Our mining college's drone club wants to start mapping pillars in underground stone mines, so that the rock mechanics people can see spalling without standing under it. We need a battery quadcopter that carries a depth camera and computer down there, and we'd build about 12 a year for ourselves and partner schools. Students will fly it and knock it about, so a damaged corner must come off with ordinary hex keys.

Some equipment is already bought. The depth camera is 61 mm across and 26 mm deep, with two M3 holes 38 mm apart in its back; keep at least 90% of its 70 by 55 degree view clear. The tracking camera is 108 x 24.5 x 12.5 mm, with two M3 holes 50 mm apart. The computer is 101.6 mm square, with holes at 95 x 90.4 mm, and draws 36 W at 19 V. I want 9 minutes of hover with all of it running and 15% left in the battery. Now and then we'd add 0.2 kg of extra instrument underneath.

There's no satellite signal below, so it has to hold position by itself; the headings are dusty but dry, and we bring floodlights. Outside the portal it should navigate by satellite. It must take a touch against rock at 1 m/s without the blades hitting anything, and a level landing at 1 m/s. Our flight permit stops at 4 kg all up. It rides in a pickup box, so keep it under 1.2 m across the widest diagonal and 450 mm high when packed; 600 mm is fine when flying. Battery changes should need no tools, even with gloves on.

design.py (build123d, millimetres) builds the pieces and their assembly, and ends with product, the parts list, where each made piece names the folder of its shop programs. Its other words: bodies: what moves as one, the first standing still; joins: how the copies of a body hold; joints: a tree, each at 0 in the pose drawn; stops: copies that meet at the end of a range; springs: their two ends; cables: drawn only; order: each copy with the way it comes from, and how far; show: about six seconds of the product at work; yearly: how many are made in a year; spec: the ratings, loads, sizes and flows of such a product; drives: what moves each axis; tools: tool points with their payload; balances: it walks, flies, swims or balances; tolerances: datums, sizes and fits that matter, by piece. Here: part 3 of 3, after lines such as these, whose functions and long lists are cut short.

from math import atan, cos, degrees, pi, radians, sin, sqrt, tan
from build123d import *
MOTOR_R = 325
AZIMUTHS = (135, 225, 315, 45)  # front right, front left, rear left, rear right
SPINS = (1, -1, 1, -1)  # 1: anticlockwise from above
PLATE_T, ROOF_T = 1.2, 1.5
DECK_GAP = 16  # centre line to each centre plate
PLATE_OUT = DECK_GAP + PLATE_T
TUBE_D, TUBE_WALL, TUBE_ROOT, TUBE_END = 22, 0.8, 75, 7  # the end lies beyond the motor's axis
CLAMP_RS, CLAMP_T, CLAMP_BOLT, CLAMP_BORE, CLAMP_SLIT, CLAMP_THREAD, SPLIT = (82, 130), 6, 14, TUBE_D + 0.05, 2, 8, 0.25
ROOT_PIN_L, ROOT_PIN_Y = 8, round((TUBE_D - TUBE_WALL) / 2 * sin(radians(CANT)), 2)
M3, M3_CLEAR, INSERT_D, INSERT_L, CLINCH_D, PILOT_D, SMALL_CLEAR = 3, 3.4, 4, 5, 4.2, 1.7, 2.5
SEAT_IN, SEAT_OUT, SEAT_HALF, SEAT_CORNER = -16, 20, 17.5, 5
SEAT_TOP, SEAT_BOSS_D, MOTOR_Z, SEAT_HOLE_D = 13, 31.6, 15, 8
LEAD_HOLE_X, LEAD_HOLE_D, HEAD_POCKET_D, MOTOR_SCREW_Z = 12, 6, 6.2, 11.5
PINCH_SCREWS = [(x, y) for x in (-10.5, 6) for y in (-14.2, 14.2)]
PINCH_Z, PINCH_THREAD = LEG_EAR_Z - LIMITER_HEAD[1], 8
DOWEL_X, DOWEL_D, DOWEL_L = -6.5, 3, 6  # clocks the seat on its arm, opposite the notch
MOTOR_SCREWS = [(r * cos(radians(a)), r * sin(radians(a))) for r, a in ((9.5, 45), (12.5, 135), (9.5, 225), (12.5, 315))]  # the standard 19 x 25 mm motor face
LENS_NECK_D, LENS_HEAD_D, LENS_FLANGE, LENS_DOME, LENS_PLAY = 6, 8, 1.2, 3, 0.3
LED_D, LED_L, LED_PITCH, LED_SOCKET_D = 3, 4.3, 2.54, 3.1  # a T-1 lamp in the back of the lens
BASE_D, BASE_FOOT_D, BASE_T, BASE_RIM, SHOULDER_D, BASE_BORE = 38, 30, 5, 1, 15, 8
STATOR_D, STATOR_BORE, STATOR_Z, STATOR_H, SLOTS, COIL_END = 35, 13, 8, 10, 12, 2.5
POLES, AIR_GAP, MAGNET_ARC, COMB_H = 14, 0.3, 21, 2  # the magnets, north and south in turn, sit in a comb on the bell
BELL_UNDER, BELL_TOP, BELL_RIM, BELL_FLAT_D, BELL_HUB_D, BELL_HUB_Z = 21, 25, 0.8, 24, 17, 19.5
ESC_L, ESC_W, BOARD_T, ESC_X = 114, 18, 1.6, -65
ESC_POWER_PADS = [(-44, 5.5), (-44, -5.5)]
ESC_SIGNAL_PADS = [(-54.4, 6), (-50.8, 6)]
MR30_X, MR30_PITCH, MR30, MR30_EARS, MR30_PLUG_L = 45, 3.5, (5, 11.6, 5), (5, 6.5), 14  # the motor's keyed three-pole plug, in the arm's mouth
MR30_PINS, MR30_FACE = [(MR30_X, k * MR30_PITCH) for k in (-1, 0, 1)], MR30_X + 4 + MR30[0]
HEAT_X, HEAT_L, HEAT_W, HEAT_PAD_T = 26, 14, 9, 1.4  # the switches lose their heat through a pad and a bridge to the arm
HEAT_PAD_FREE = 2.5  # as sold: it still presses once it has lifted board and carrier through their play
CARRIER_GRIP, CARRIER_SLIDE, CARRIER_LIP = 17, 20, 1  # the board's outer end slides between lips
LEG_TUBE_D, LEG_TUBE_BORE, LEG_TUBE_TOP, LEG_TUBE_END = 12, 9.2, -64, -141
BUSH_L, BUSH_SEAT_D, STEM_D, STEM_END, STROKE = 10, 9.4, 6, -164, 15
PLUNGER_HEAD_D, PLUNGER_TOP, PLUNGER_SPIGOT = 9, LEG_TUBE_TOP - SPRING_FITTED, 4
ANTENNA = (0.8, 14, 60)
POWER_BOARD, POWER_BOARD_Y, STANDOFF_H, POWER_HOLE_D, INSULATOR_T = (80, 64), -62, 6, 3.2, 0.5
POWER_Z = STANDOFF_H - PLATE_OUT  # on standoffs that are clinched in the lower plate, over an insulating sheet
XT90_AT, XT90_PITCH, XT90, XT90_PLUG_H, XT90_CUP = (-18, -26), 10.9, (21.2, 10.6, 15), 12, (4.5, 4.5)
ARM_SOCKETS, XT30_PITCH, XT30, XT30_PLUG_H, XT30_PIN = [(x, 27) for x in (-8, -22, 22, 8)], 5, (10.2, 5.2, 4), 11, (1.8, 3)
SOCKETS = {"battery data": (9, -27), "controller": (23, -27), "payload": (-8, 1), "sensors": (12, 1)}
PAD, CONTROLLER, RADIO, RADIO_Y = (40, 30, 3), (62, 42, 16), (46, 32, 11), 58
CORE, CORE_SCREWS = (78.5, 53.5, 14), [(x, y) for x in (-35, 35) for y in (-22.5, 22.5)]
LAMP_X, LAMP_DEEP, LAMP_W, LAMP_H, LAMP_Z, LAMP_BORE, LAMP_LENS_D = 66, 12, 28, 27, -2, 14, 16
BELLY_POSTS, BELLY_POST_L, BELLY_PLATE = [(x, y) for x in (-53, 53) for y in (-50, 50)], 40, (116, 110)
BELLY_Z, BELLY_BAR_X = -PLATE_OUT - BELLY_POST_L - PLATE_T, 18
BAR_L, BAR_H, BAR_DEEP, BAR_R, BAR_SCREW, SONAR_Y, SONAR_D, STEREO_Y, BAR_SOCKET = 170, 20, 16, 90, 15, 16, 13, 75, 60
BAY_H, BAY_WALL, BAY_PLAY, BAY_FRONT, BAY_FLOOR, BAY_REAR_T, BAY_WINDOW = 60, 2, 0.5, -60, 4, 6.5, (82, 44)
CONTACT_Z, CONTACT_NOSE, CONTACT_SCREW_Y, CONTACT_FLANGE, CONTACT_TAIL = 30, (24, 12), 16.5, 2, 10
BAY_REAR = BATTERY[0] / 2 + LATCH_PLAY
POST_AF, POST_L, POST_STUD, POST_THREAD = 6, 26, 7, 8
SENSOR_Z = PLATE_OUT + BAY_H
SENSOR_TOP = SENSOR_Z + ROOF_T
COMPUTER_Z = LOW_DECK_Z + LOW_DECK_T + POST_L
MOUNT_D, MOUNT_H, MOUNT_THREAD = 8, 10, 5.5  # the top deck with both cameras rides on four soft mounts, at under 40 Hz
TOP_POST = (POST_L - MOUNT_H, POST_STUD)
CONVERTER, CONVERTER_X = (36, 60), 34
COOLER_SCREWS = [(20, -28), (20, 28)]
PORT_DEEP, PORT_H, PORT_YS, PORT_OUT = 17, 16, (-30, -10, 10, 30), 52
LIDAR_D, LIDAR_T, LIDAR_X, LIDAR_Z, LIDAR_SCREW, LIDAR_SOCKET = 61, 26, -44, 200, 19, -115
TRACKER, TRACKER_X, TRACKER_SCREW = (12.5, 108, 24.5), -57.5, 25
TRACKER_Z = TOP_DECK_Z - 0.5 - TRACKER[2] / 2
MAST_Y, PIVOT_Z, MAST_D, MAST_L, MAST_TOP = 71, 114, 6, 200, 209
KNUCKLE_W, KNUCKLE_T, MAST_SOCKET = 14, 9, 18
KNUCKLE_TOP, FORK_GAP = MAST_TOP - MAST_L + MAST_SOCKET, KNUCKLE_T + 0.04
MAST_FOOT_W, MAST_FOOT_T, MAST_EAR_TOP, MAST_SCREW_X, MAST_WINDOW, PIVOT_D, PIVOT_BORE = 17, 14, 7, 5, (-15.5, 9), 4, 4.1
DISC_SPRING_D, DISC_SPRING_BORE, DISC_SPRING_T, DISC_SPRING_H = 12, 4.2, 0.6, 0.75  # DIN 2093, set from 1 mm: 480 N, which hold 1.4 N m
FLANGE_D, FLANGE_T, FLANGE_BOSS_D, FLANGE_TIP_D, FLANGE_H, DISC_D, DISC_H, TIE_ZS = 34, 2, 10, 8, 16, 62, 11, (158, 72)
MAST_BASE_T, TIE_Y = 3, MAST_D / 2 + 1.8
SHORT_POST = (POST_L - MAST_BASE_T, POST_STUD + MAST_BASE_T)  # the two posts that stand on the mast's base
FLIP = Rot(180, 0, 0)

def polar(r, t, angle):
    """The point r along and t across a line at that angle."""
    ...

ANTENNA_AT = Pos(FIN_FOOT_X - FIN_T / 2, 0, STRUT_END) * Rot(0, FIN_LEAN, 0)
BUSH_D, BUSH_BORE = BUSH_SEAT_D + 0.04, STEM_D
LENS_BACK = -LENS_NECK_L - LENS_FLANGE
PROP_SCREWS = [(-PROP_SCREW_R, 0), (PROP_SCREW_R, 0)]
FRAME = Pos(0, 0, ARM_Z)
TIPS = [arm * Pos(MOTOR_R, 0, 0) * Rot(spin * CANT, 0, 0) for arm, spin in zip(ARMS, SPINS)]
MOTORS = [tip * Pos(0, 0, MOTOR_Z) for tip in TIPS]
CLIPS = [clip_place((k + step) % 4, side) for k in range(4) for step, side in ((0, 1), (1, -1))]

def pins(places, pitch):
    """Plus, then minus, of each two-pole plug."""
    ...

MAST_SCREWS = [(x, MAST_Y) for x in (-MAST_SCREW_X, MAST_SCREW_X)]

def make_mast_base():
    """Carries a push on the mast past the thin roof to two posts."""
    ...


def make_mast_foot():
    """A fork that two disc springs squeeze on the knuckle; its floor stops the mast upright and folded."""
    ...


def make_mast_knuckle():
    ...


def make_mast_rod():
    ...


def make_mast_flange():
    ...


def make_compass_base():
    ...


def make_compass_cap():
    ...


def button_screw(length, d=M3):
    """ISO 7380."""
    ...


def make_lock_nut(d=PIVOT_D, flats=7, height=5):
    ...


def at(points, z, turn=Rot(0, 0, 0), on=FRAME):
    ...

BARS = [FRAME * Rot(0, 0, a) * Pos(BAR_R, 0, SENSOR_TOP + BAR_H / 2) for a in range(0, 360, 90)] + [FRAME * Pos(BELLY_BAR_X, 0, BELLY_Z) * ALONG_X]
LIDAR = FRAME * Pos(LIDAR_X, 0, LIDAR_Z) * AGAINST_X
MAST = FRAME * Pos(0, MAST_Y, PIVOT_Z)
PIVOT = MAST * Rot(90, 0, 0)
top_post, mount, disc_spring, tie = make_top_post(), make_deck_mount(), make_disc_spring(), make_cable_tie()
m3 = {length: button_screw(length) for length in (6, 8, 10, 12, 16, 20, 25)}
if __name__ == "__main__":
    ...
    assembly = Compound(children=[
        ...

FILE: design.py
        FRAME * Pos(0, 0, SENSOR_TOP) * make_mast_base(),  # Mast base-1
        PIVOT * make_mast_foot(),  # Mast foot-1
        *[p * m3[10] for p in at(MAST_SCREWS, SENSOR_Z, FLIP)],  # Mast screw, nylon patch
        *[PIVOT * turn * Pos(0, 0, MAST_FOOT_T / 2) * disc_spring for turn in (Rot(0, 0, 0), FLIP)],  # Disc spring
        PIVOT * Pos(0, 0, MAST_FOOT_T / 2 + DISC_SPRING_H) * button_screw(25, PIVOT_D),  # Pivot screw-1
        PIVOT * make_mast_knuckle(),  # Mast knuckle-1
        PIVOT * Pos(0, 0, -MAST_FOOT_T / 2 - DISC_SPRING_H) * FLIP * make_lock_nut(),  # Mast nut-1
        MAST * Pos(0, 0, KNUCKLE_TOP - MAST_SOCKET) * make_mast_rod(),  # Mast rod-1
        MAST * Pos(0, 0, MAST_TOP) * make_mast_flange(),  # Mast flange-1
        MAST * Pos(0, 0, MAST_TOP) * make_compass_base(),  # Compass base-1
        MAST * Pos(0, 0, MAST_TOP) * make_compass_cap(),  # Compass cap-1
        *[MAST * Pos(0, 0, z) * tie for z in TIE_ZS],  # Cable tie
    ])

# ---------------------------------------------------------------- product

def xyz(place, x=0, y=0, z=0):
    return [round(v, 3) for v in (place * Pos(x, y, z)).position]


def way(place, x, y, z):
    return [round(v, 5) for v in ((place * Pos(x, y, z)).position - place.position).normalized()]


def names(piece, first, last=None):
    return [f"{piece}-{n}" for n in range(first, (last or first) + 1)]


def of_arm(piece, k, count=1):
    """The copies of a piece that belong to arm k (0 to 3)."""
    return names(piece, k * count + 1, (k + 1) * count)


def made(name, material, finish, **more):
    return {name: {"folder": name.lower().replace(" ", "_"), "material": material, "finish": finish, **more}}


def bought(name, what, finish=None, grams=None, **more):
    return {name: {"bought": what, **({"finish": finish} if finish else {}), **({"grams": grams} if grams else {}), **more}}


def tapped(start, end, male=False):
    return {"male": male, "d": M3, "pitch": 0.5, "from": list(start), "to": list(end)}


def post_threads(length, stud):
    return [tapped((0, 0, -1), (0, 0, -stud), male=True), tapped((0, 0, length), (0, 0, length - POST_THREAD))]


ALUMINIUM, STRONG_ALUMINIUM, BLACK, NYLON = "aluminium 6061-T6", "aluminium 7075-T6", "#1d1d20 anodised aluminium", "black plastic"
MOTOR = "brushless outrunner motor 3510, 350 rpm/V, 22.2 V 20 A, 12 slots and 14 poles, balanced"
LIDAR_UNIT = "solid-state lidar depth camera L515, 70 x 55 degrees, USB 5 V 3.3 W"
COMPASS_UNIT = "compass and satellite receiver, 62 mm, 5 V"
PROPELLERS = ["Anticlockwise propeller-1", "Clockwise propeller-1", "Anticlockwise propeller-2", "Clockwise propeller-2"]
LINK_COPIES = ["Long guard link-1", "Guard link-1", "Long guard link-2", "Guard link-2"]
LENSES = names("Front arm lens", 1, 2) + names("Rear arm lens", 1, 2)
MAST_COPIES = ["Mast knuckle-1", "Mast rod-1", "Mast flange-1", "Compass base-1", "Compass cap-1", "Cable tie-1", "Cable tie-2"]

pieces = {
    **made("Lower plate", ALUMINIUM, BLACK), **made("Upper plate", ALUMINIUM, BLACK), **made("Belly plate", ALUMINIUM, BLACK), **made("Sensor plate", ALUMINIUM, BLACK),
    **made("Arm clamp", ALUMINIUM, BLACK, threads=[tapped((x * CLAMP_BOLT, y * DECK_GAP, 0), (x * CLAMP_BOLT, y * end, 0))
                                                   for x, y, end in ((1, -1, CLAMP_SLIT / 2), (-1, -1, DECK_GAP - CLAMP_THREAD), (-1, 1, DECK_GAP - CLAMP_THREAD))]),
    **made("Arm tube", STRONG_ALUMINIUM, "#55575e anodised aluminium"), **made("Pinch cap", ALUMINIUM, BLACK),
    **made("Motor seat", ALUMINIUM, BLACK, threads=[tapped((x, y, SPLIT), (x, y, SPLIT + PINCH_THREAD)) for x, y in PINCH_SCREWS]),
    **made("Leg strut", "PA12", NYLON), **made("Leg tube", ALUMINIUM, BLACK), **made("Leg bush", "phosphor bronze", "bronze"), **made("Leg plunger", ALUMINIUM, "aluminium"),
    **made("Leg spring", "stainless steel 304", "stainless steel"), **made("Foot", "silicone", "#d8d8d4 rubber"),
    **made("ESC board", "FR4", "green"), **made("ESC carrier", "PA12", NYLON), **made("Heat bridge", ALUMINIUM, "aluminium"),
    **made("Front arm lens", "acrylic", "#d8261c clear plastic", folder="arm_lens"), **made("Rear arm lens", "acrylic", "#19e08a clear plastic", folder="arm_lens"),
    **made("Guard", "PA12", "#44464c plastic"), **made("Link clip", "PA12", "white plastic"), **made("Guard link", STRONG_ALUMINIUM, "#77797e anodised aluminium"),
    **made("Long guard link", STRONG_ALUMINIUM, "#77797e anodised aluminium"), **made("Ejector", ALUMINIUM, BLACK), **made("Ejector spring", "stainless steel 304", "stainless steel"),
    **made("Top post", ALUMINIUM, BLACK, threads=post_threads(*TOP_POST)), **made("Board insulator", "PC V0", NYLON),
    **made("Power board", "FR4", "black"), **made("Damping pad", "foam", "black foam"),
    **made("Lamp housing", "PA12", NYLON), **made("Tail lens", "acrylic", "#ff2018 plastic"), **made("Lamp board", "FR4", "green"),
    **made("Belly post", ALUMINIUM, BLACK, threads=[tapped((0, 0, 0), (0, 0, POST_THREAD)), tapped((0, 0, BELLY_POST_L), (0, 0, BELLY_POST_L - POST_THREAD))]),
    **made("Deck post", ALUMINIUM, BLACK, threads=post_threads(POST_L, POST_STUD)), **made("Short post", ALUMINIUM, BLACK, threads=post_threads(*SHORT_POST)),
    **made("Battery bay", "PA12", NYLON), **made("Computer deck", "acrylic", "clear"), **made("Top deck", "acrylic", "clear"),
    **made("Lidar bracket", "PA12", "#b4b8c2 plastic"), **made("Tracker bracket", "PA12", NYLON), **made("Slot liner", "PA12", NYLON),
    **made("Mast foot", ALUMINIUM, BLACK), **made("Mast knuckle", ALUMINIUM, BLACK), **made("Mast base", STRONG_ALUMINIUM, BLACK), **made("Mast flange", ALUMINIUM, "aluminium"),
    # the parts of the bought motor, 110 g in all
    **bought("Motor base", MOTOR, BLACK, 11, threads=[tapped((x, y, 0), (x, y, BASE_T)) for x, y in MOTOR_SCREWS]),

    **bought("Motor bell", MOTOR, BLACK, 11, threads=[tapped((x, y, BELL_TOP), (x, y, BELL_HUB_Z)) for x, y in PROP_SCREWS]),
    **bought("Motor stator", MOTOR, "dark grey steel", 37), **bought("Stator winding", MOTOR, "copper", 16), **bought("Rotor ring", MOTOR, "blackened steel", 16),
    **bought("Rotor magnet", MOTOR, "nickel", 1.05), **bought("Motor shaft", MOTOR, "stainless steel", 3.2), **bought("Bearing outer ring", MOTOR, "steel", 0.6),
    **bought("Bearing inner ring", MOTOR, "steel", 0.3), **bought("Shaft shim", MOTOR, "brass", 0.05), **bought("Circlip", MOTOR, "blackened steel", 0.1),
    **bought("Anticlockwise propeller", "propeller 13 x 4.5 inch, anticlockwise, glass-filled nylon, balanced", NYLON, 19),
    **bought("Clockwise propeller", "propeller 13 x 4.5 inch, clockwise, glass-filled nylon, balanced", NYLON, 19),
    **bought("Lead sleeve", "insulating sleeve 6 x 5 x 12, a grommet for the phase leads", NYLON, 0.1), **bought("Thermal pad", f"soft thermal gap pad {HEAT_L} x {HEAT_W} x {HEAT_PAD_FREE}, 6 W/mK, tacky, drawn as squeezed", "grey rubber", 1),
    **bought("Arm LED", "white LED 3 mm, 20 mA", "clear", 0.1), **bought("Antenna", "2.4 GHz strip antenna, self-adhesive, with lead", "dark green plastic", 1.5),
    **bought("Battery socket", "XT90 board connector, 40 A (90 A peak)", "#f2cf1d plastic", 7), **bought("Battery plug", "XT90 cable plug, 40 A (90 A peak)", "#f2cf1d plastic", 7),
    **bought("Arm socket", "XT30 board connector, 15 A (30 A peak)", "#f2cf1d plastic", 0.9), **bought("Arm plug", "XT30 cable plug, 15 A (30 A peak)", "#f2cf1d plastic", 0.9),
    **bought("Phase socket", "MR30 board connector, three poles, 15 A (30 A peak)", "#f2cf1d plastic", 1.4), **bought("Phase plug", "MR30 cable plug, three poles, 15 A (30 A peak)", "#f2cf1d plastic", 1.2),
    **bought("Compression limiter", "headed compression limiter for M3, 4.5 x 5, knurled, stainless", "stainless steel", 0.4),
    **bought("Damper ring", "ORING 6.5x1.5", "black rubber", material="rubber NBR"), **bought("Ejector clip", "DIN6799 3.2"),
    **bought("Disc spring", "disc spring DIN 2093 12 x 4.2 x 0.6, free height 1.0, drawn as set", "blackened steel", 0.45),
    **bought("Deck mount", "silicone vibration mount 8 x 10, M3 stud and socket, 3 N/mm", NYLON, 1.6, threads=[tapped((0, 0, 0), (0, 0, -6), male=True), tapped((0, 0, MOUNT_H), (0, 0, MOUNT_H - MOUNT_THREAD))]),
    **bought("Flight controller", "cased flight controller with gyros and barometer, 5 V 2 W", "dark grey plastic", 45),
    **bought("Radio", "2.4 GHz control and telemetry receiver, 5 V 2 W", NYLON, 22),
    **bought("Sensor processor", "vision processor for five sensor bars, 11 to 25 V 12 W", BLACK, 64, threads=[tapped((x, y, 0), (x, y, 6)) for x, y in CORE_SCREWS]),
    **bought("Sensor bar", "stereo camera bar, 170 mm, 5 V", NYLON, 39, threads=[t for y in (-BAR_SCREW, BAR_SCREW) for t in (tapped((BAR_DEEP / 2, y, -BAR_H / 2), (BAR_DEEP / 2, y, 6 - BAR_H / 2)), tapped((0, y, 0), (6, y, 0)))]),
    **bought("Sonar", "ultrasonic transducer 13 mm of a sensor bar", "aluminium", 2),
    **bought("Battery", "smart lithium polymer battery 6S 22.2 V 5.5 Ah in a hard case, with power switch, BMS protection, current gauge and thermistor", "dark grey plastic", 730),
    **bought("Battery contacts", "blade connector for the smart battery, 60 A, with data contacts", NYLON, 10),
    **bought("Converter", "buck-boost DC converter module, 9 to 36 V in, 19 V 65 W out", "#2a3f9a plastic", 45),
    **bought("Computer board", "single-board computer, 4 x 4 inch, Core i5, 19 V 36 W", "#1d7a4a plastic", 120, threads=[tapped((x, y, BOARD_T), (x, y, BOARD_T - 6)) for x, y in COOLER_SCREWS]),
    **bought("Computer cooler", "the computer's own heat sink and blower, fed from its board", NYLON, 58), **bought("Computer ports", "row of USB and supply sockets of the computer", "steel", 15),
    **bought("Wireless adapter", "USB wireless network adapter, 5 V 1 W", "dark grey plastic", 8),
    **bought("Lidar camera", LIDAR_UNIT, "#d6d8de paint", 92, threads=[tapped((x, 0, 0), (x, 0, 6)) for x in (-LIDAR_SCREW, LIDAR_SCREW)]),
    **bought("Lidar window", LIDAR_UNIT, "black glass", 8),
    **bought("Tracking camera", "stereo tracking camera T265, USB 5 V 1.5 W", "#b9bcc2 paint", 55, threads=[tapped((0, y, 0), (-6, y, 0)) for y in (-TRACKER_SCREW, TRACKER_SCREW)]),
    **bought("Compass base", COMPASS_UNIT, "dark grey plastic", 18), **bought("Compass cap", COMPASS_UNIT, "white plastic", 15),
    **bought("Mast rod", "pultruded glass-fibre rod 6 x 200, 900 MPa in bending", "#d8d8d8 plastic", 11),
    **bought("Cable tie", "cable tie 2.5 mm", NYLON, 0.2), **bought("Arm grommet", "ribbed open grommet for a 20 to 20.5 mm bore", NYLON, 0.8),
    **bought("Clamp bolt", "ISO7380 M3x25", "blackened steel"), **bought("Root pin", f"ISO2338 {DOWEL_D}x{ROOT_PIN_L}"), **bought("Deck washer", "ISO7089 M3"),
    **bought("Pivot screw", "ISO7380 M4x25", "blackened steel"), **bought("Mast nut", "ISO10511 M4"), **bought("Seat dowel", f"ISO2338 {DOWEL_D}x{DOWEL_L}"),
    **bought("Standoff", f"STANDOFF M3x{STANDOFF_H}"), **bought("Clinch nut", "CLINCH M3"),
    **{f"{name} insert": {"bought": f"INSERT M3x{INSERT_L}"} for name in ("Guard", "Clip", "Lamp", "Bay", "Bracket")},
    # each is bought with the patch, or set with the thread lock, that its name gives
    **{name: {"bought": f"ISO7380 M3x{length}", "finish": "blackened steel"} for length, group in {
        6: ("Board screw, nylon patch", "Processor screw, nylon patch", "Lamp screw, nylon patch", "Bar screw, nylon patch", "Cooler screw, nylon patch"),
        8: ("Motor screw, thread lock", "Guard screw, nylon patch", "Belly screw, nylon patch", "Deck screw, nylon patch", "Camera screw, nylon patch", "Bay screw, nylon patch",
            "Clamp screw, nylon patch"),
        10: ("Mast screw, nylon patch",), 12: ("Hub screw, thread lock", "Bracket screw, nylon patch"), 16: ("Clip screw, nylon patch",), 20: ("Pinch screw, nylon patch",)}.items() for name in group},
    **{name: {"bought": "TAPPING 2.2x6.5"} for name in ("ESC screw", "Lamp board screw", "Contact screw", "Strut screw")},
}

bodies, joints, stops, springs, drives = {"frame": ["Lower plate-1"]}, [], [], [], []
joins = [
    *[[s, "Lower plate-1", "press"] for s in names("Standoff", 1, 6)], ["Board insulator-1", "Lower plate-1", "glue"], ["Ejector clip-1", "Ejector-1", "snap"],
    *[[s, "Sensor plate-1", "press"] for s in names("Standoff", 7, 10)],
    *[[n, "Upper plate-1", "press"] for n in names("Clinch nut", 1, 4)],
    # all inserts, the guards' too, are knurled and set with heat
    *[[i, host, "press"] for piece, count, host in (("Bay insert", 4, "Battery bay-1"), ("Lamp insert", 2, "Lamp housing-1"), ("Bracket insert", 2, "Tracker bracket-1")) for i in names(piece, 1, count)],
    ["Battery socket-1", "Power board-1", "solder"], ["Battery plug-1", "Battery socket-1", "press"], ["Wireless adapter-1", "Computer ports-1", "press"],  # sprung contacts hold all plugs
    ["Damping pad-1", "Lower plate-1", "glue"], ["Damping pad-2", "Lower plate-1", "glue"], ["Flight controller-1", "Damping pad-1", "glue"], ["Radio-1", "Damping pad-2", "glue"],
    ["Slot liner-1", "Upper plate-1", "glue"], ["Slot liner-2", "Upper plate-1", "glue"], ["Slot liner-3", "Lower plate-1", "glue"],
    ["Tail lens-1", "Lamp housing-1", "glue"], ["Battery-1", "Battery bay-1", "snap"],
    ["Mast rod-1", "Mast knuckle-1", "glue"], ["Mast flange-1", "Mast rod-1", "glue"], ["Compass base-1", "Mast flange-1", "glue"], *[[t, "Mast rod-1", "tie"] for t in names("Cable tie", 1, 2)],
    # sonars come fitted in their bars, and sockets and cooler on their computer
    *[[s, f"Sensor bar-{k + 1}", "press"] for k in range(5) for s in of_arm("Sonar", k, 2)], *[[p, "Computer board-1", "solder"] for p in names("Computer ports", 1, 2)],
]
for k, tip in enumerate(TIPS):
    n, up = k + 1, way(tip, 0, 0, 1)
    bodies[f"rotor {n}"] = [f"{piece}-{n}" for piece in ("Motor bell", "Rotor ring", "Motor shaft", "Shaft shim", "Circlip")] + [
        PROPELLERS[k], *of_arm("Rotor magnet", k, POLES), *of_arm("Bearing inner ring", k, 2), *of_arm("Hub screw, thread lock", k, 2)]
    bodies[f"foot {n}"] = [f"Leg plunger-{n}", f"Foot-{n}", *of_arm("Damper ring", k, 2)]
    joints += [{"name": f"rotor {n}", "type": "hinge", "on": "frame", "moves": f"rotor {n}", "at": xyz(MOTORS[k]), "axis": up},
               {"name": f"leg {n}", "type": "slide", "on": "frame", "moves": f"foot {n}", "at": xyz(tip, z=LEG_TUBE_END), "axis": up, "range": [0, STROKE]}]
    stops += [{"joint": f"leg {n}", "at": 0, "between": [f"Leg plunger-{n}", f"Leg bush-{n}"]}, {"joint": f"leg {n}", "at": STROKE, "between": [f"Foot-{n}", f"Leg tube-{n}"]}]
    springs.append({"copy": f"Leg spring-{n}", "from": [f"foot {n}", xyz(tip, z=PLUNGER_TOP)], "to": ["frame", xyz(tip, z=LEG_TUBE_TOP)]})
    # 350 rpm/V gives 0.027 N m an ampere: 11 A rated, 19 A peak, 7,800 rpm unloaded
    drives.append({"joint": f"rotor {n}", "by": [f"Motor stator-{n}", f"Rotor ring-{n}"], "rated": 0.3, "peak": 0.5, "speed": 46800, "brake": False})
    joins += [
        *[[f"Arm tube-{n}", c, "clamp"] for c in of_arm("Arm clamp", k, 2) + [f"Motor seat-{n}", f"Pinch cap-{n}"]],
        [f"Root pin-{n}", f"Arm clamp-{2 * n - 1}", "press"], *[[c, f"Leg strut-{n}", "press"] for c in of_arm("Compression limiter", k, 4)],
        [f"Phase socket-{n}", f"ESC board-{n}", "solder"], [f"Phase plug-{n}", f"Phase socket-{n}", "press"],
        [f"Arm socket-{n}", "Power board-1", "solder"], [f"Arm plug-{n}", f"Arm socket-{n}", "press"],
        [f"Leg tube-{n}", f"Leg strut-{n}", "glue"], [f"Leg bush-{n}", f"Leg tube-{n}", "press"], [f"Antenna-{n}", f"Leg strut-{n}", "glue"],
        [f"Foot-{n}", f"Leg plunger-{n}", "press"],  # stretched over the stem until its bead drops into the groove
        [f"Arm LED-{n}", LENSES[k], "glue"], [f"Seat dowel-{n}", f"Motor seat-{n}", "press"], [f"Arm grommet-{n}", f"Arm tube-{n}", "press"],
        [f"Lead sleeve-{n}", f"Motor seat-{n}", "glue"],
        [f"Thermal pad-{n}", f"Heat bridge-{n}", "glue"], [f"Thermal pad-{n}", f"ESC board-{n}", "glue"],  # the pad clings by its own tack
        *[[i, f"Guard-{n}", "press"] for i in of_arm("Guard insert", k, 3)], *[[LINK_COPIES[k], c, "glue"] for c in of_arm("Link clip", k, 2)],
        *[[i, c, "press"] for i, c in zip(of_arm("Clip insert", k, 2), of_arm("Link clip", k, 2))],
    ]
bodies["mast"] = MAST_COPIES
joints.append({"name": "mast fold", "type": "hinge", "on": "frame", "moves": "mast", "at": xyz(MAST), "axis": [0, 1, 0], "range": [0, 90], "holds_by": ["Mast knuckle-1", "Mast foot-1"]})
stops += [{"joint": "mast fold", "at": angle, "between": ["Mast knuckle-1", "Mast foot-1"]} for angle in (0, 90)]


def put(copies, side=None, travel=30):
    step = {"put": [copies] if isinstance(copies, str) else copies}
    return {**step, "from": list(side), "travel": travel} if side else step


def group(name, *steps):
    return {"group": name, "steps": list(steps)}


ABOVE, BELOW, AHEAD, ASTERN, LEFT, RIGHT = (0, 0, 1), (0, 0, -1), (-1, 0, 0), (1, 0, 0), (0, -1, 0), (0, 1, 0)


def bar_steps(k, side):
    return [put(f"Sensor bar-{k + 1}", side), put(of_arm("Sonar", k, 2), way(BARS[k], 1, 0, 0))]


def arm_steps(k):
    """The arm slides through both clamps, which are already fast to the lower plate, until its notch stops on the pin."""
    n, out = k + 1, way(TIPS[k], 1, 0, 0)
    return [put(f"Arm tube-{n}", out, 70), {"put": [f"Arm grommet-{n}"], "path": [[-9 * v for v in out], [0, 0, 40]]}]


def controller_steps(k):
    """The controller is built aside with its supply and throttle leads, and follows their plugs into the arm."""
    n, up, down, out = k + 1, way(TIPS[k], 0, 0, 1), way(TIPS[k], 0, 0, -1), way(TIPS[k], 1, 0, 0)
    return [group(f"board {n}", put(f"ESC board-{n}"), put(f"Phase socket-{n}", up)),
            group(f"controller {n}", put(f"ESC carrier-{n}"), {"put": [f"@board {n}"], "path": [[-CARRIER_SLIDE * v for v in out], [30 * v for v in up]]}, put(f"ESC screw-{n}", up),
                  put(f"Thermal pad-{n}", down), put(f"Heat bridge-{n}", down)),
            put(f"@controller {n}", out, 165)]


def tip_steps(k):
    """Motor and leg are built aside, plugged into the controller, and pinched on the arm's end."""
    n, up, down, out = k + 1, way(TIPS[k], 0, 0, 1), way(TIPS[k], 0, 0, -1), way(TIPS[k], 1, 0, 0)
    motor = [f"{piece}-{n}" for piece in ("Motor base", "Motor stator", "Stator winding", "Motor bell", "Rotor ring", "Motor shaft", "Shaft shim", "Circlip")] + [
        *of_arm("Rotor magnet", k, POLES), *of_arm("Bearing outer ring", k, 2), *of_arm("Bearing inner ring", k, 2)]
    return [
        group(f"motor {n}", put(f"Motor seat-{n}"), put(f"Seat dowel-{n}", up), put(motor, up), put(of_arm("Motor screw, thread lock", k, 4), down), put(f"Lead sleeve-{n}", down)),
        group(f"lamp {n}", put(LENSES[k]), put(f"Arm LED-{n}", way(TIPS[k], -1, 0, 0))),
        group(f"piston {n}", put(f"Leg plunger-{n}"), *[put(ring, up, 20) for ring in of_arm("Damper ring", k, 2)[::-1]]),
        group(f"strut {n}", put(f"Leg strut-{n}"), put(of_arm("Compression limiter", k, 4), down)),
        group(f"leg {n}", put(f"Leg tube-{n}"), put(f"Leg bush-{n}", down), put(f"@piston {n}", up, 110), put(f"Leg spring-{n}", up, 60), put(f"@strut {n}", up, 60),
              put(f"Foot-{n}", down, 40), put(f"Antenna-{n}", way(TIPS[k] * ANTENNA_AT, 0, 0, -1), 66), put(f"@lamp {n}", up), put(f"Pinch cap-{n}", up)),
        put(f"Phase plug-{n}", out), put(f"@motor {n}", up), put(f"@leg {n}", down), put(of_arm("Pinch screw, nylon patch", k, 4), down),
        group(f"guard {n}", put(f"Guard-{n}"), put(of_arm("Guard insert", k, 3), down)), put(f"@guard {n}", out, 60), put(of_arm("Guard screw, nylon patch", k, 3), down),
    ]


def link_steps(k):
    n, (first, second) = k + 1, CLIPS[2 * k:2 * k + 2]
    return [group(f"link {n}", put(LINK_COPIES[k]), put(f"Link clip-{2 * n - 1}", way(first, 0, -1, 0)), put(f"Link clip-{2 * n}", way(second, 0, -1, 0)),
                  put(of_arm("Clip insert", k, 2), way(first, -1, 0, 0))),
            put(f"@link {n}", way(first, 1, 0, 0)), put(of_arm("Clip screw, nylon patch", k, 2), way(first, -1, 0, 0))]


order = [
    put("Lower plate-1"), put(names("Standoff", 1, 6), BELOW), put("Board insulator-1", ABOVE), put("Slot liner-3", ABOVE),
    *[step for n in range(1, 5) for step in (group(f"inner clamp {n}", put(f"Arm clamp-{2 * n - 1}"), put(f"Root pin-{n}", BELOW)), put(f"@inner clamp {n}", ABOVE))],
    put(names("Arm clamp", 2, 8)[::2], ABOVE), put(names("Clamp screw, nylon patch", 1, 16), BELOW),
    put("Sensor processor-1", BELOW), put(names("Processor screw, nylon patch", 1, 4), ABOVE), put(names("Belly post", 1, 4), BELOW), put(names("Belly screw, nylon patch", 1, 4), ABOVE),
    *[step for k in range(4) for step in arm_steps(k)], *[step for k in range(4) for step in controller_steps(k)],
    group("power board", put("Power board-1"), put(["Battery socket-1", *names("Arm socket", 1, 4)], ABOVE)), put("@power board", ABOVE, 45), put(names("Board screw, nylon patch", 1, 6), ABOVE),
    put(names("Arm plug", 1, 4), ABOVE),
    put(names("Damping pad", 1, 2), ABOVE), put(["Flight controller-1", "Radio-1"], ABOVE),
    group("tail lamp", put("Lamp housing-1"), put(names("Lamp insert", 1, 2), BELOW), put("Tail lens-1", ASTERN), put("Lamp board-1", AHEAD), put(names("Lamp board screw", 1, 2), AHEAD)),
    put("@tail lamp", ABOVE, 40), put(names("Lamp screw, nylon patch", 1, 2), BELOW),
    group("upper plate", put("Upper plate-1"), put(names("Clinch nut", 1, 4), BELOW), put(names("Slot liner", 1, 2), ABOVE)), put("@upper plate", ABOVE),
    put(names("Clamp screw, nylon patch", 17, 24), ABOVE), put(names("Clamp bolt", 1, 8), ABOVE, 40),
    group("belly", put("Belly plate-1"), *bar_steps(4, BELOW), put(names("Bar screw, nylon patch", 9, 10), ABOVE)), put("@belly", BELOW), put(names("Belly screw, nylon patch", 5, 8), BELOW),
    group("bay", put("Battery bay-1"), put(names("Bay insert", 1, 4), ABOVE), put("Battery contacts-1", ASTERN), put(names("Contact screw", 1, 2), ASTERN),
          put("Ejector spring-1", AHEAD, 190), put("Ejector-1", AHEAD, 190), put("Ejector clip-1", ABOVE, 8)),
    put("@bay", ABOVE), put(names("Bay screw, nylon patch", 1, 4), ABOVE, 70),
    group("mast", put("Mast knuckle-1"), put("Mast rod-1", ABOVE), put("Cable tie-2", ABOVE, 150), put("Cable tie-1", ABOVE, 60), put("Mast flange-1", ABOVE), put(["Compass base-1", "Compass cap-1"], ABOVE)),
    group("sensor deck", put("Sensor plate-1"), put(names("Standoff", 7, 10), BELOW), put("Converter-1", ABOVE), put(names("Board screw, nylon patch", 7, 10), ABOVE),
          put("Mast base-1", ABOVE), put("Mast foot-1", ABOVE), put(names("Mast screw, nylon patch", 1, 2), BELOW), put("@mast", ABOVE),
          group("pivot", put("Pivot screw-1"), put("Disc spring-1", RIGHT)), put("@pivot", LEFT), put("Disc spring-2", RIGHT), put("Mast nut-1", RIGHT),
          *[step for k in range(4) for step in bar_steps(k, ABOVE)], put(names("Bar screw, nylon patch", 1, 8), BELOW)),
    put("@sensor deck", ABOVE), put(names("Strut screw", 1, 8), ABOVE), put(names("Deck post", 1, 2) + names("Short post", 1, 2), ABOVE), put("Computer deck-1", ABOVE), put(names("Deck post", 3, 6), ABOVE),
    group("computer", put("Computer board-1"), put(names("Computer ports", 1, 2), BELOW), put("Computer cooler-1", ABOVE), put(names("Cooler screw, nylon patch", 1, 2), ABOVE)),
    put("@computer", ABOVE), put(names("Top post", 1, 4), ABOVE), put(names("Deck mount", 1, 4), ABOVE), put("Wireless adapter-1", ASTERN),
    group("lidar", put("Lidar bracket-1"), put(["Lidar camera-1", "Lidar window-1"], AHEAD), put(names("Camera screw, nylon patch", 1, 2), ASTERN)),
    group("camera deck", put("Tracker bracket-1"), put(names("Bracket insert", 1, 2), ABOVE), put("Tracking camera-1", AHEAD), put(names("Camera screw, nylon patch", 3, 4), ASTERN),
          put("Top deck-1", ABOVE), put("@lidar", ABOVE), put(names("Bracket screw, nylon patch", 1, 2), ABOVE)),
    put("@camera deck", ABOVE, 40), put(names("Deck washer", 1, 4), ABOVE), put(names("Deck screw, nylon patch", 1, 4), ABOVE),
    *[step for k in range(4) for step in tip_steps(k)], *[step for k in range(4) for step in link_steps(k)],
    *[step for k, tip in enumerate(TIPS) for step in (put(PROPELLERS[k], way(tip, 0, 0, 1)), put(of_arm("Hub screw, thread lock", k, 2), way(tip, 0, 0, 1)))],
    {"put": ["Battery-1"], "path": [[-185, 0, 0], [0, 0, 330]]}, {"put": ["Battery plug-1"], "path": [[0, 0, 14], [0, -50, 0], [0, 0, 340]]},
]


def lead(d, finish, corners, on=FRAME, mast=0):
    """A cable that runs straight between corners and rounds each as widely as there is room; its first corners may ride on the mast."""
    points = [Vector(c) if isinstance(c, Vector) else (on * Pos(*c)).position for c in corners]
    runs = [b - a for a, b in zip(points, points[1:])]
    bends = [0, *(tan(radians(a.get_angle(b)) / 2) + 1e-3 for a, b in zip(runs, runs[1:])), 0]
    room = [0.98 * run.length / (a + b + 1e-9) for run, a, b in zip(runs, bends, bends[1:])]
    through = [(0, points[0], runs[0])]
    for i in range(1, len(runs)):
        cut = max(bends[i] * min(room[i - 1], room[i], 14 * d), 0.2)
        through += [(i, points[i] + run.normalized() * cut * side, run) for run, side in ((runs[i - 1], -1), (runs[i], 1))]
    through.append((len(runs), points[-1], runs[-1]))
    kept = [p for p, q in zip(through, through[1:]) if (q[1] - p[1]).length > 1 or p is through[0]] + through[-1:]
    return {"d": d, "finish": finish, "through": [["mast" if i < mast else "frame", [round(v, 2) for v in p], [round(v, 3) for v in run.normalized()]] for i, p, run in kept]}


def in_arm(k, *corners):
    return [(TIPS[k] * Pos(*c)).position for c in corners]


def arm_leads(k):
    """Supply, signal and antenna through the arm, the lamp's pair, and the three phases up to the winding."""
    # Supply and throttle leads belong to the controller and plug in at the frame; motor and lamp plug into the controller in the arm's mouth, each with 25 mm
    # to spare. The lamp's plug, an MMCX coupling in the antenna's lead beside it, and the slack are left out
    sx, sy = (round(v * sqrt(2)) for v in polar(1, 0, AZIMUTHS[k]))
    mouth, top, leads = TUBE_ROOT - MOTOR_R - 12, BOARD_T / 2, []
    for (x, y), (px, py), finish in zip(pins(ARM_SOCKETS[k:k + 1], XT30_PITCH), ESC_POWER_PADS, (RED, DARK)):
        y += POWER_BOARD_Y
        over = [(x, y, 13), (x + sx * 14, 20, 9)] if sy > 0 else [(x, y, 13), (x + sx * 9, y - 1 - sx * py / 4, 13)]
        leads.append(lead(2.2, finish, [(x, y, POWER_Z + BOARD_T + XT30[2] + XT30_PLUG_H), *over,
                                        *in_arm(k, (mouth, py * 0.6, 4), (ESC_X + px - 45, py * 0.8, 4), (ESC_X + px - 6, py, 4), (ESC_X + px, py, top))]))
    (px, py), end, z = ESC_SIGNAL_PADS[0], sx * CONTROLLER[0] / 2, CONTROLLER_Z
    leads.append(lead(1.4, "white rubber", [(end - sx * 1.5, sy * 16, z), (end + sx * 7, sy * 16, z), *in_arm(k, (mouth, 3, -3.5), (ESC_X + px - 40, py - 0.5, -3.5), (ESC_X + px - 3, py, -3.5), (ESC_X + px, py, -top))]))
    y = RADIO_Y + (-9 if sy > 0 else 0)
    across = [] if sy > 0 else [(sx * 33, y, RADIO_Z), (sx * 41, 30, 12), (sx * 41, -25, 12)]
    leads.append(lead(1.1, DARK, [(sx * (RADIO[0] / 2 - 1.5), y, RADIO_Z), *(across or [(sx * 32, y, RADIO_Z)]),
                                  *in_arm(k, (mouth, -3, -4.5), (ESC_X - 90, -5.6, -4.3), (2, -5.6, -4.3), (10.6, 0, -7.4), (20.4, 0, -23)), (TIPS[k] * ANTENNA_AT * Pos(0.6, 0, 4 + ANTENNA[2])).position]))
    for side, finish in ((-1, DARK), (1, RED)):
        y, back, socket = side * LED_PITCH / 2, SEAT_OUT + LENS_PLAY + LENS_BACK - 1, ESC_X + ESC_L / 2 - 1
        leads.append(lead(0.8, finish, in_arm(k, (socket, side / 2, -2.2), (5, y, -2.2), (10.5, y, 0), (back, y, 0))))
    for px, py in MR30_PINS:
        back, z = ESC_X + MR30_FACE + MR30_PLUG_L, top + MR30[2] / 2
        leads.append(lead(1.5, DARK, in_arm(k, (back, py, z), (back + 3, py * 0.8, z), (LEAD_HOLE_X, py * 0.45, z), (LEAD_HOLE_X, py * 0.45, MOTOR_Z + STATOR_Z - COIL_END))))
    return leads


def on_power_board(name, height):
    x, y = SOCKETS[name]
    return (x, POWER_BOARD_Y + y, POWER_Z + BOARD_T + height)


RED, DARK = "#d83a2e rubber", "black rubber"
CONTROLLER_Z, RADIO_Z, CORE_Z = PAD[2] - DECK_GAP + CONTROLLER[2] / 2, PAD[2] - DECK_GAP + RADIO[2] / 2, -PLATE_OUT - CORE[2] / 2
PLUG_Y, PLUG_TOP = POWER_BOARD_Y + XT90_AT[1], POWER_Z + BOARD_T + XT90[2] + XT90_PLUG_H
BAR_Z, CONTACT_HIGH, CORE_SIDE, CORE_END, CONTROLLER_END = SENSOR_TOP + BAR_H / 2, PLATE_OUT + CONTACT_Z, CORE[1] / 2 - 1.5, CORE[0] / 2 - 1.5, CONTROLLER[0] / 2 - 1.5
CONTACT_BACK = BAY_REAR + BAY_REAR_T + CONTACT_TAIL
HIGH_PORT, LOW_PORT, PORT_X, TERMINAL_Z = COMPUTER_Z - 4, COMPUTER_Z - 12, PORT_OUT - 9, SENSOR_Z + STANDOFF_H + 7
#   22.2 V (18 to 25.2), 28 A in hover, 47 A at full throttle: battery (switch, BMS, gauge) - contacts - 12 AWG pair - XT90 disconnect - power board (TVS, storage)
#     the pack's gauge reports its current to the flight controller, which allows more than the XT90's lasting 40 A for ten seconds at a time
#     motors 1 to 4: 20 A fuse - XT30 - 1 mm2 pair through each arm - ESC board (six MOSFETs, shunt, thermistor) - MR30 - three phase leads; no brake, no encoder (back EMF)
#       each ESC reads its shunt and holds the winding to 19 A and its draw from the pack to 14 A (the 19 A flow only below 0.74 duty, as the rotor speeds up),
#       so the pack gives 4 x 14 + 3.6 = 60 A at most, which contacts and XT90 bear; a comparator shuts the bridge of a jammed rotor at 25 A
#     converter: 5 A fuse - XT30 socket - twin lead;  sensor processor: 2 A fuse - twin lead
#   19 V, 2.4 A: converter - computer and its fan;  USB 5 V, 1.2 A: computer - lidar camera, tracking camera, wireless adapter
#   5 V, 1.1 A of 2: 60 V regulator on the power board - six-core lead with the pack's volts and data - flight controller - radio, compass, tail lamp
#   5 V, 1 A: sensor processor - five sensor bars;  12 V and 3.3 V, 30 mA: on each ESC board, for gate drivers and microcontroller
#   signals: flight controller - each ESC (throttle), computer (serial), sensor processor (CAN);  processor - computer (USB);  radio - four antennas
#   stop: no button on the aircraft; the pilot's motor cut reaches the flight controller by radio, and an ESC without a throttle signal stops
cables = [
    *[cable for k in range(4) for cable in arm_leads(k)],
    *[lead(3.4, finish, [(x, PLUG_Y, PLUG_TOP), (x, PLUG_Y + 2, high), (6, -64, high + 4), (28, -54, z), (86, -54, z), (108, -24, z), (100, -6, z), (CONTACT_BACK, -6, z)])
      for finish, x, high, z in ((RED, XT90_AT[0] - XT90_PITCH / 2, 46, CONTACT_HIGH + 3.5), (DARK, XT90_AT[0] + XT90_PITCH / 2, 39, CONTACT_HIGH - 3.5))],
    lead(2, "#e8a89c rubber", [on_power_board("battery data", 0), (9, -89, 22), (-4, -80, 36), (12, -70, 27), (45, -66, 28), (86, -50, 33), (102, -16, 36), (100, 6, CONTACT_HIGH), (CONTACT_BACK, 6, CONTACT_HIGH)]),
    lead(3, "white rubber", [on_power_board("controller", 0), (23, -89, 8), (22, -66, 8), (52, -26, 8), (54, -8, CONTROLLER_Z), (CONTROLLER_END, -8, CONTROLLER_Z)]),
    lead(3, RED, [on_power_board("payload", 0), (-8, -61, 30), (-2, -49, 52), (24, -50, 68), (CONVERTER_X - 2, -62, 74), (CONVERTER_X - 2, -60, TERMINAL_Z), (CONVERTER_X - 2, -29, TERMINAL_Z)]),
    lead(2, RED, [on_power_board("sensors", 0), (12, -61, 3), (44, -28, 3), (54, -18, -8), (54, -14, CORE_Z), (CORE_END, -13.5, CORE_Z)]),
    lead(3, DARK, [(CONTROLLER_END, 0, CONTROLLER_Z), (48, 0, CONTROLLER_Z), (54, 0, LAMP_Z - 5), (LAMP_X - BOARD_T, 0, LAMP_Z - 5)]),
    lead(3, DARK, [(1.5 - RADIO[0] / 2, RADIO_Y + 9, RADIO_Z), (-36, RADIO_Y + 7, RADIO_Z), (-36, 40, 10), (-47, 22, 6), (-46, 8, CONTROLLER_Z), (-CONTROLLER_END, 8, CONTROLLER_Z)]),
    lead(2, DARK, [(-CORE_END, -4.5, CORE_Z), (-54, -5, CORE_Z), (-54, -8, CONTROLLER_Z), (-CONTROLLER_END, -8, CONTROLLER_Z)]),
    lead(3, DARK, [(CONVERTER_X - 2, 29, TERMINAL_Z), (CONVERTER_X - 2, 62, TERMINAL_Z), (70, 62, 92), (80, 10, 106), (78, -10, LOW_PORT), (PORT_X, -10, LOW_PORT)]),
    lead(3.2, "#55575c rubber", [(PORT_X, 10, HIGH_PORT), (66, 10, HIGH_PORT), (74, 40, 144), (104, 48, 130), (120, 46, 95), (112, 34, 50), (100, 20, 10), (98, 6, CORE_Z), (CORE_END, 4.5, CORE_Z)]),
    lead(3.2, DARK, [(-PORT_X, -30, LOW_PORT), (-78, -30, LOW_PORT), (-80, -66, 106), (-42, -70, 144), (4, -70, 148), (50, -68, 104), (46, -66, 64), (-18, -56, 64), (-20, -61, 30), (-20, -62, 7), (-27, -52, 6), (-48, -22, 7), (-54, 0, CONTROLLER_Z), (-CONTROLLER_END, 0, CONTROLLER_Z)]),
    lead(3.2, DARK, [*[(LIDAR * Rot(0, 0, LIDAR_SOCKET) * Pos(LIDAR_D / 2 + r, 0, 9)).position for r in (-2, 20)], (-56, -70, 168), (-62, -72, 128), (-88, -40, HIGH_PORT), (-84, -10, HIGH_PORT), (-PORT_X, -10, HIGH_PORT)]),
    lead(3.2, DARK, [(TRACKER_X - 6, TRACKER[1] / 2, TRACKER_Z), (TRACKER_X - 6, 74, TRACKER_Z), (-78, 70, 126), (-80, 30, HIGH_PORT), (-PORT_X, 30, HIGH_PORT)]),
    lead(3, DARK, [(BELLY_BAR_X, -BAR_L / 2, BELLY_Z - 8), (BELLY_BAR_X - 2, -104, BELLY_Z - 8), (-42, -103, -62), (-46, -101, -32), (-24, -62, CORE_Z), (-24, -CORE_SIDE, CORE_Z)]),
    lead(3, DARK, [(-BAR_SOCKET, -BAR_R - 1.5, BAR_Z), (-BAR_SOCKET, -72, BAR_Z), (-40, -82, 50), (-34, -101, 12), (-32, -108, CORE_Z - 4), (-24, -90, CORE_Z - 3), (-12, -66, CORE_Z), (-12, -CORE_SIDE, CORE_Z)]),
    lead(3, DARK, [(-BAR_R - 1.5, -BAR_SOCKET, BAR_Z), (-72, -BAR_SOCKET, BAR_Z), (-58, -70, 52), (-38, -84, 40), (-42, -104, 6), (-42, -106, CORE_Z - 4), (0, -70, CORE_Z), (0, -CORE_SIDE, CORE_Z)]),
    lead(3, DARK, [(-BAR_SOCKET, BAR_R + 1.5, BAR_Z), (-BAR_SOCKET, 72, BAR_Z), (-40, 82, 50), (-28, 105, 12), (-24, 106, CORE_Z - 4), (-24, 86, CORE_Z - 2), (-24, CORE_SIDE, CORE_Z)]),
    lead(3, DARK, [(BAR_R + 1.5, BAR_SOCKET, BAR_Z), (72, BAR_SOCKET, BAR_Z), (64, 66, 52), (34, 84, 36), (26, 105, 8), (24, 106, CORE_Z - 4), (24, 86, CORE_Z - 2), (24, CORE_SIDE, CORE_Z)]),
    lead(2.4, "#55575c rubber", [*[(MAST * Pos(*c)).position for c in ((DISC_D / 2 + 4, 0, MAST_TOP + 6), (DISC_D / 2 + 16, 0, MAST_TOP + 5), (30, 4, 186), (0, TIE_Y, TIE_ZS[0] + 12), (0, TIE_Y, TIE_ZS[0] + 2), (0, TIE_Y, TIE_ZS[0] - 22), (-7, 5, 112), (0, TIE_Y, TIE_ZS[1] + 20), (0, TIE_Y, TIE_ZS[1] - 14), (-8, 9, 38))],
                                 (-26, MAST_Y + 8, 125), (-36, MAST_Y + 2, 92), (-34, MAST_Y, 68), (-24, 61, 46), (-22, 61, 8), (30, 36, 9), (48, 20, 5), (47, 8, CONTROLLER_Z), (CONTROLLER_END, 8, CONTROLLER_Z)], mast=10),
]


def rotors(turns):
    return {f"rotor {k + 1}": spin * 360 * turns for k, spin in enumerate(SPINS)}


def legs(travel):
    return {f"leg {k + 1}": travel for k in range(4)}


def banded(*features):
    return {"features": [{"at": list(point), "size": band} for point, band in features]}


# Press fits
tolerances = {
    "Leg tube": banded(((BUSH_SEAT_D / 2, 0, BUSH_L / 2), "JS7")),
    "Leg bush": banded(((BUSH_D / 2, 0, BUSH_L / 2), "js7")),
}

product = {
    "name": "Mine inspection quadcopter",
    "yearly": 12,
    "pieces": pieces, "bodies": bodies, "joins": joins, "joints": joints, "stops": stops, "springs": springs, "drives": drives, "cables": cables, "order": order, "tolerances": tolerances,
    "balances": True,
    # guards, computer and sensors leave only 0.13 kg of the permit's 4 kg: a load in the belly bay flies in place of the guards, which weigh more than it
    "tools": [{"on": "Belly plate-1", "at": xyz(FRAME, BELLY_BAR_X, 0, BELLY_Z + PLATE_T), "payload_kg": 0.2}],
    "show": [{"move": {"mast fold": 60}, "seconds": 0.6}, {"move": {"mast fold": 0}, "seconds": 0.6}, {"light": True, "seconds": 0.3},
             {"move": {**rotors(1), **legs(STROKE)}, "seconds": 1}, {"move": {**rotors(3), **legs(0)}, "seconds": 1, "steady": True}, {"move": rotors(12), "seconds": 3, "steady": True}],
    "spec": {"grams": 3870, "volts": 22.2, "watts": 630, "run_hours": 0.15, "rpm": 5200},
}
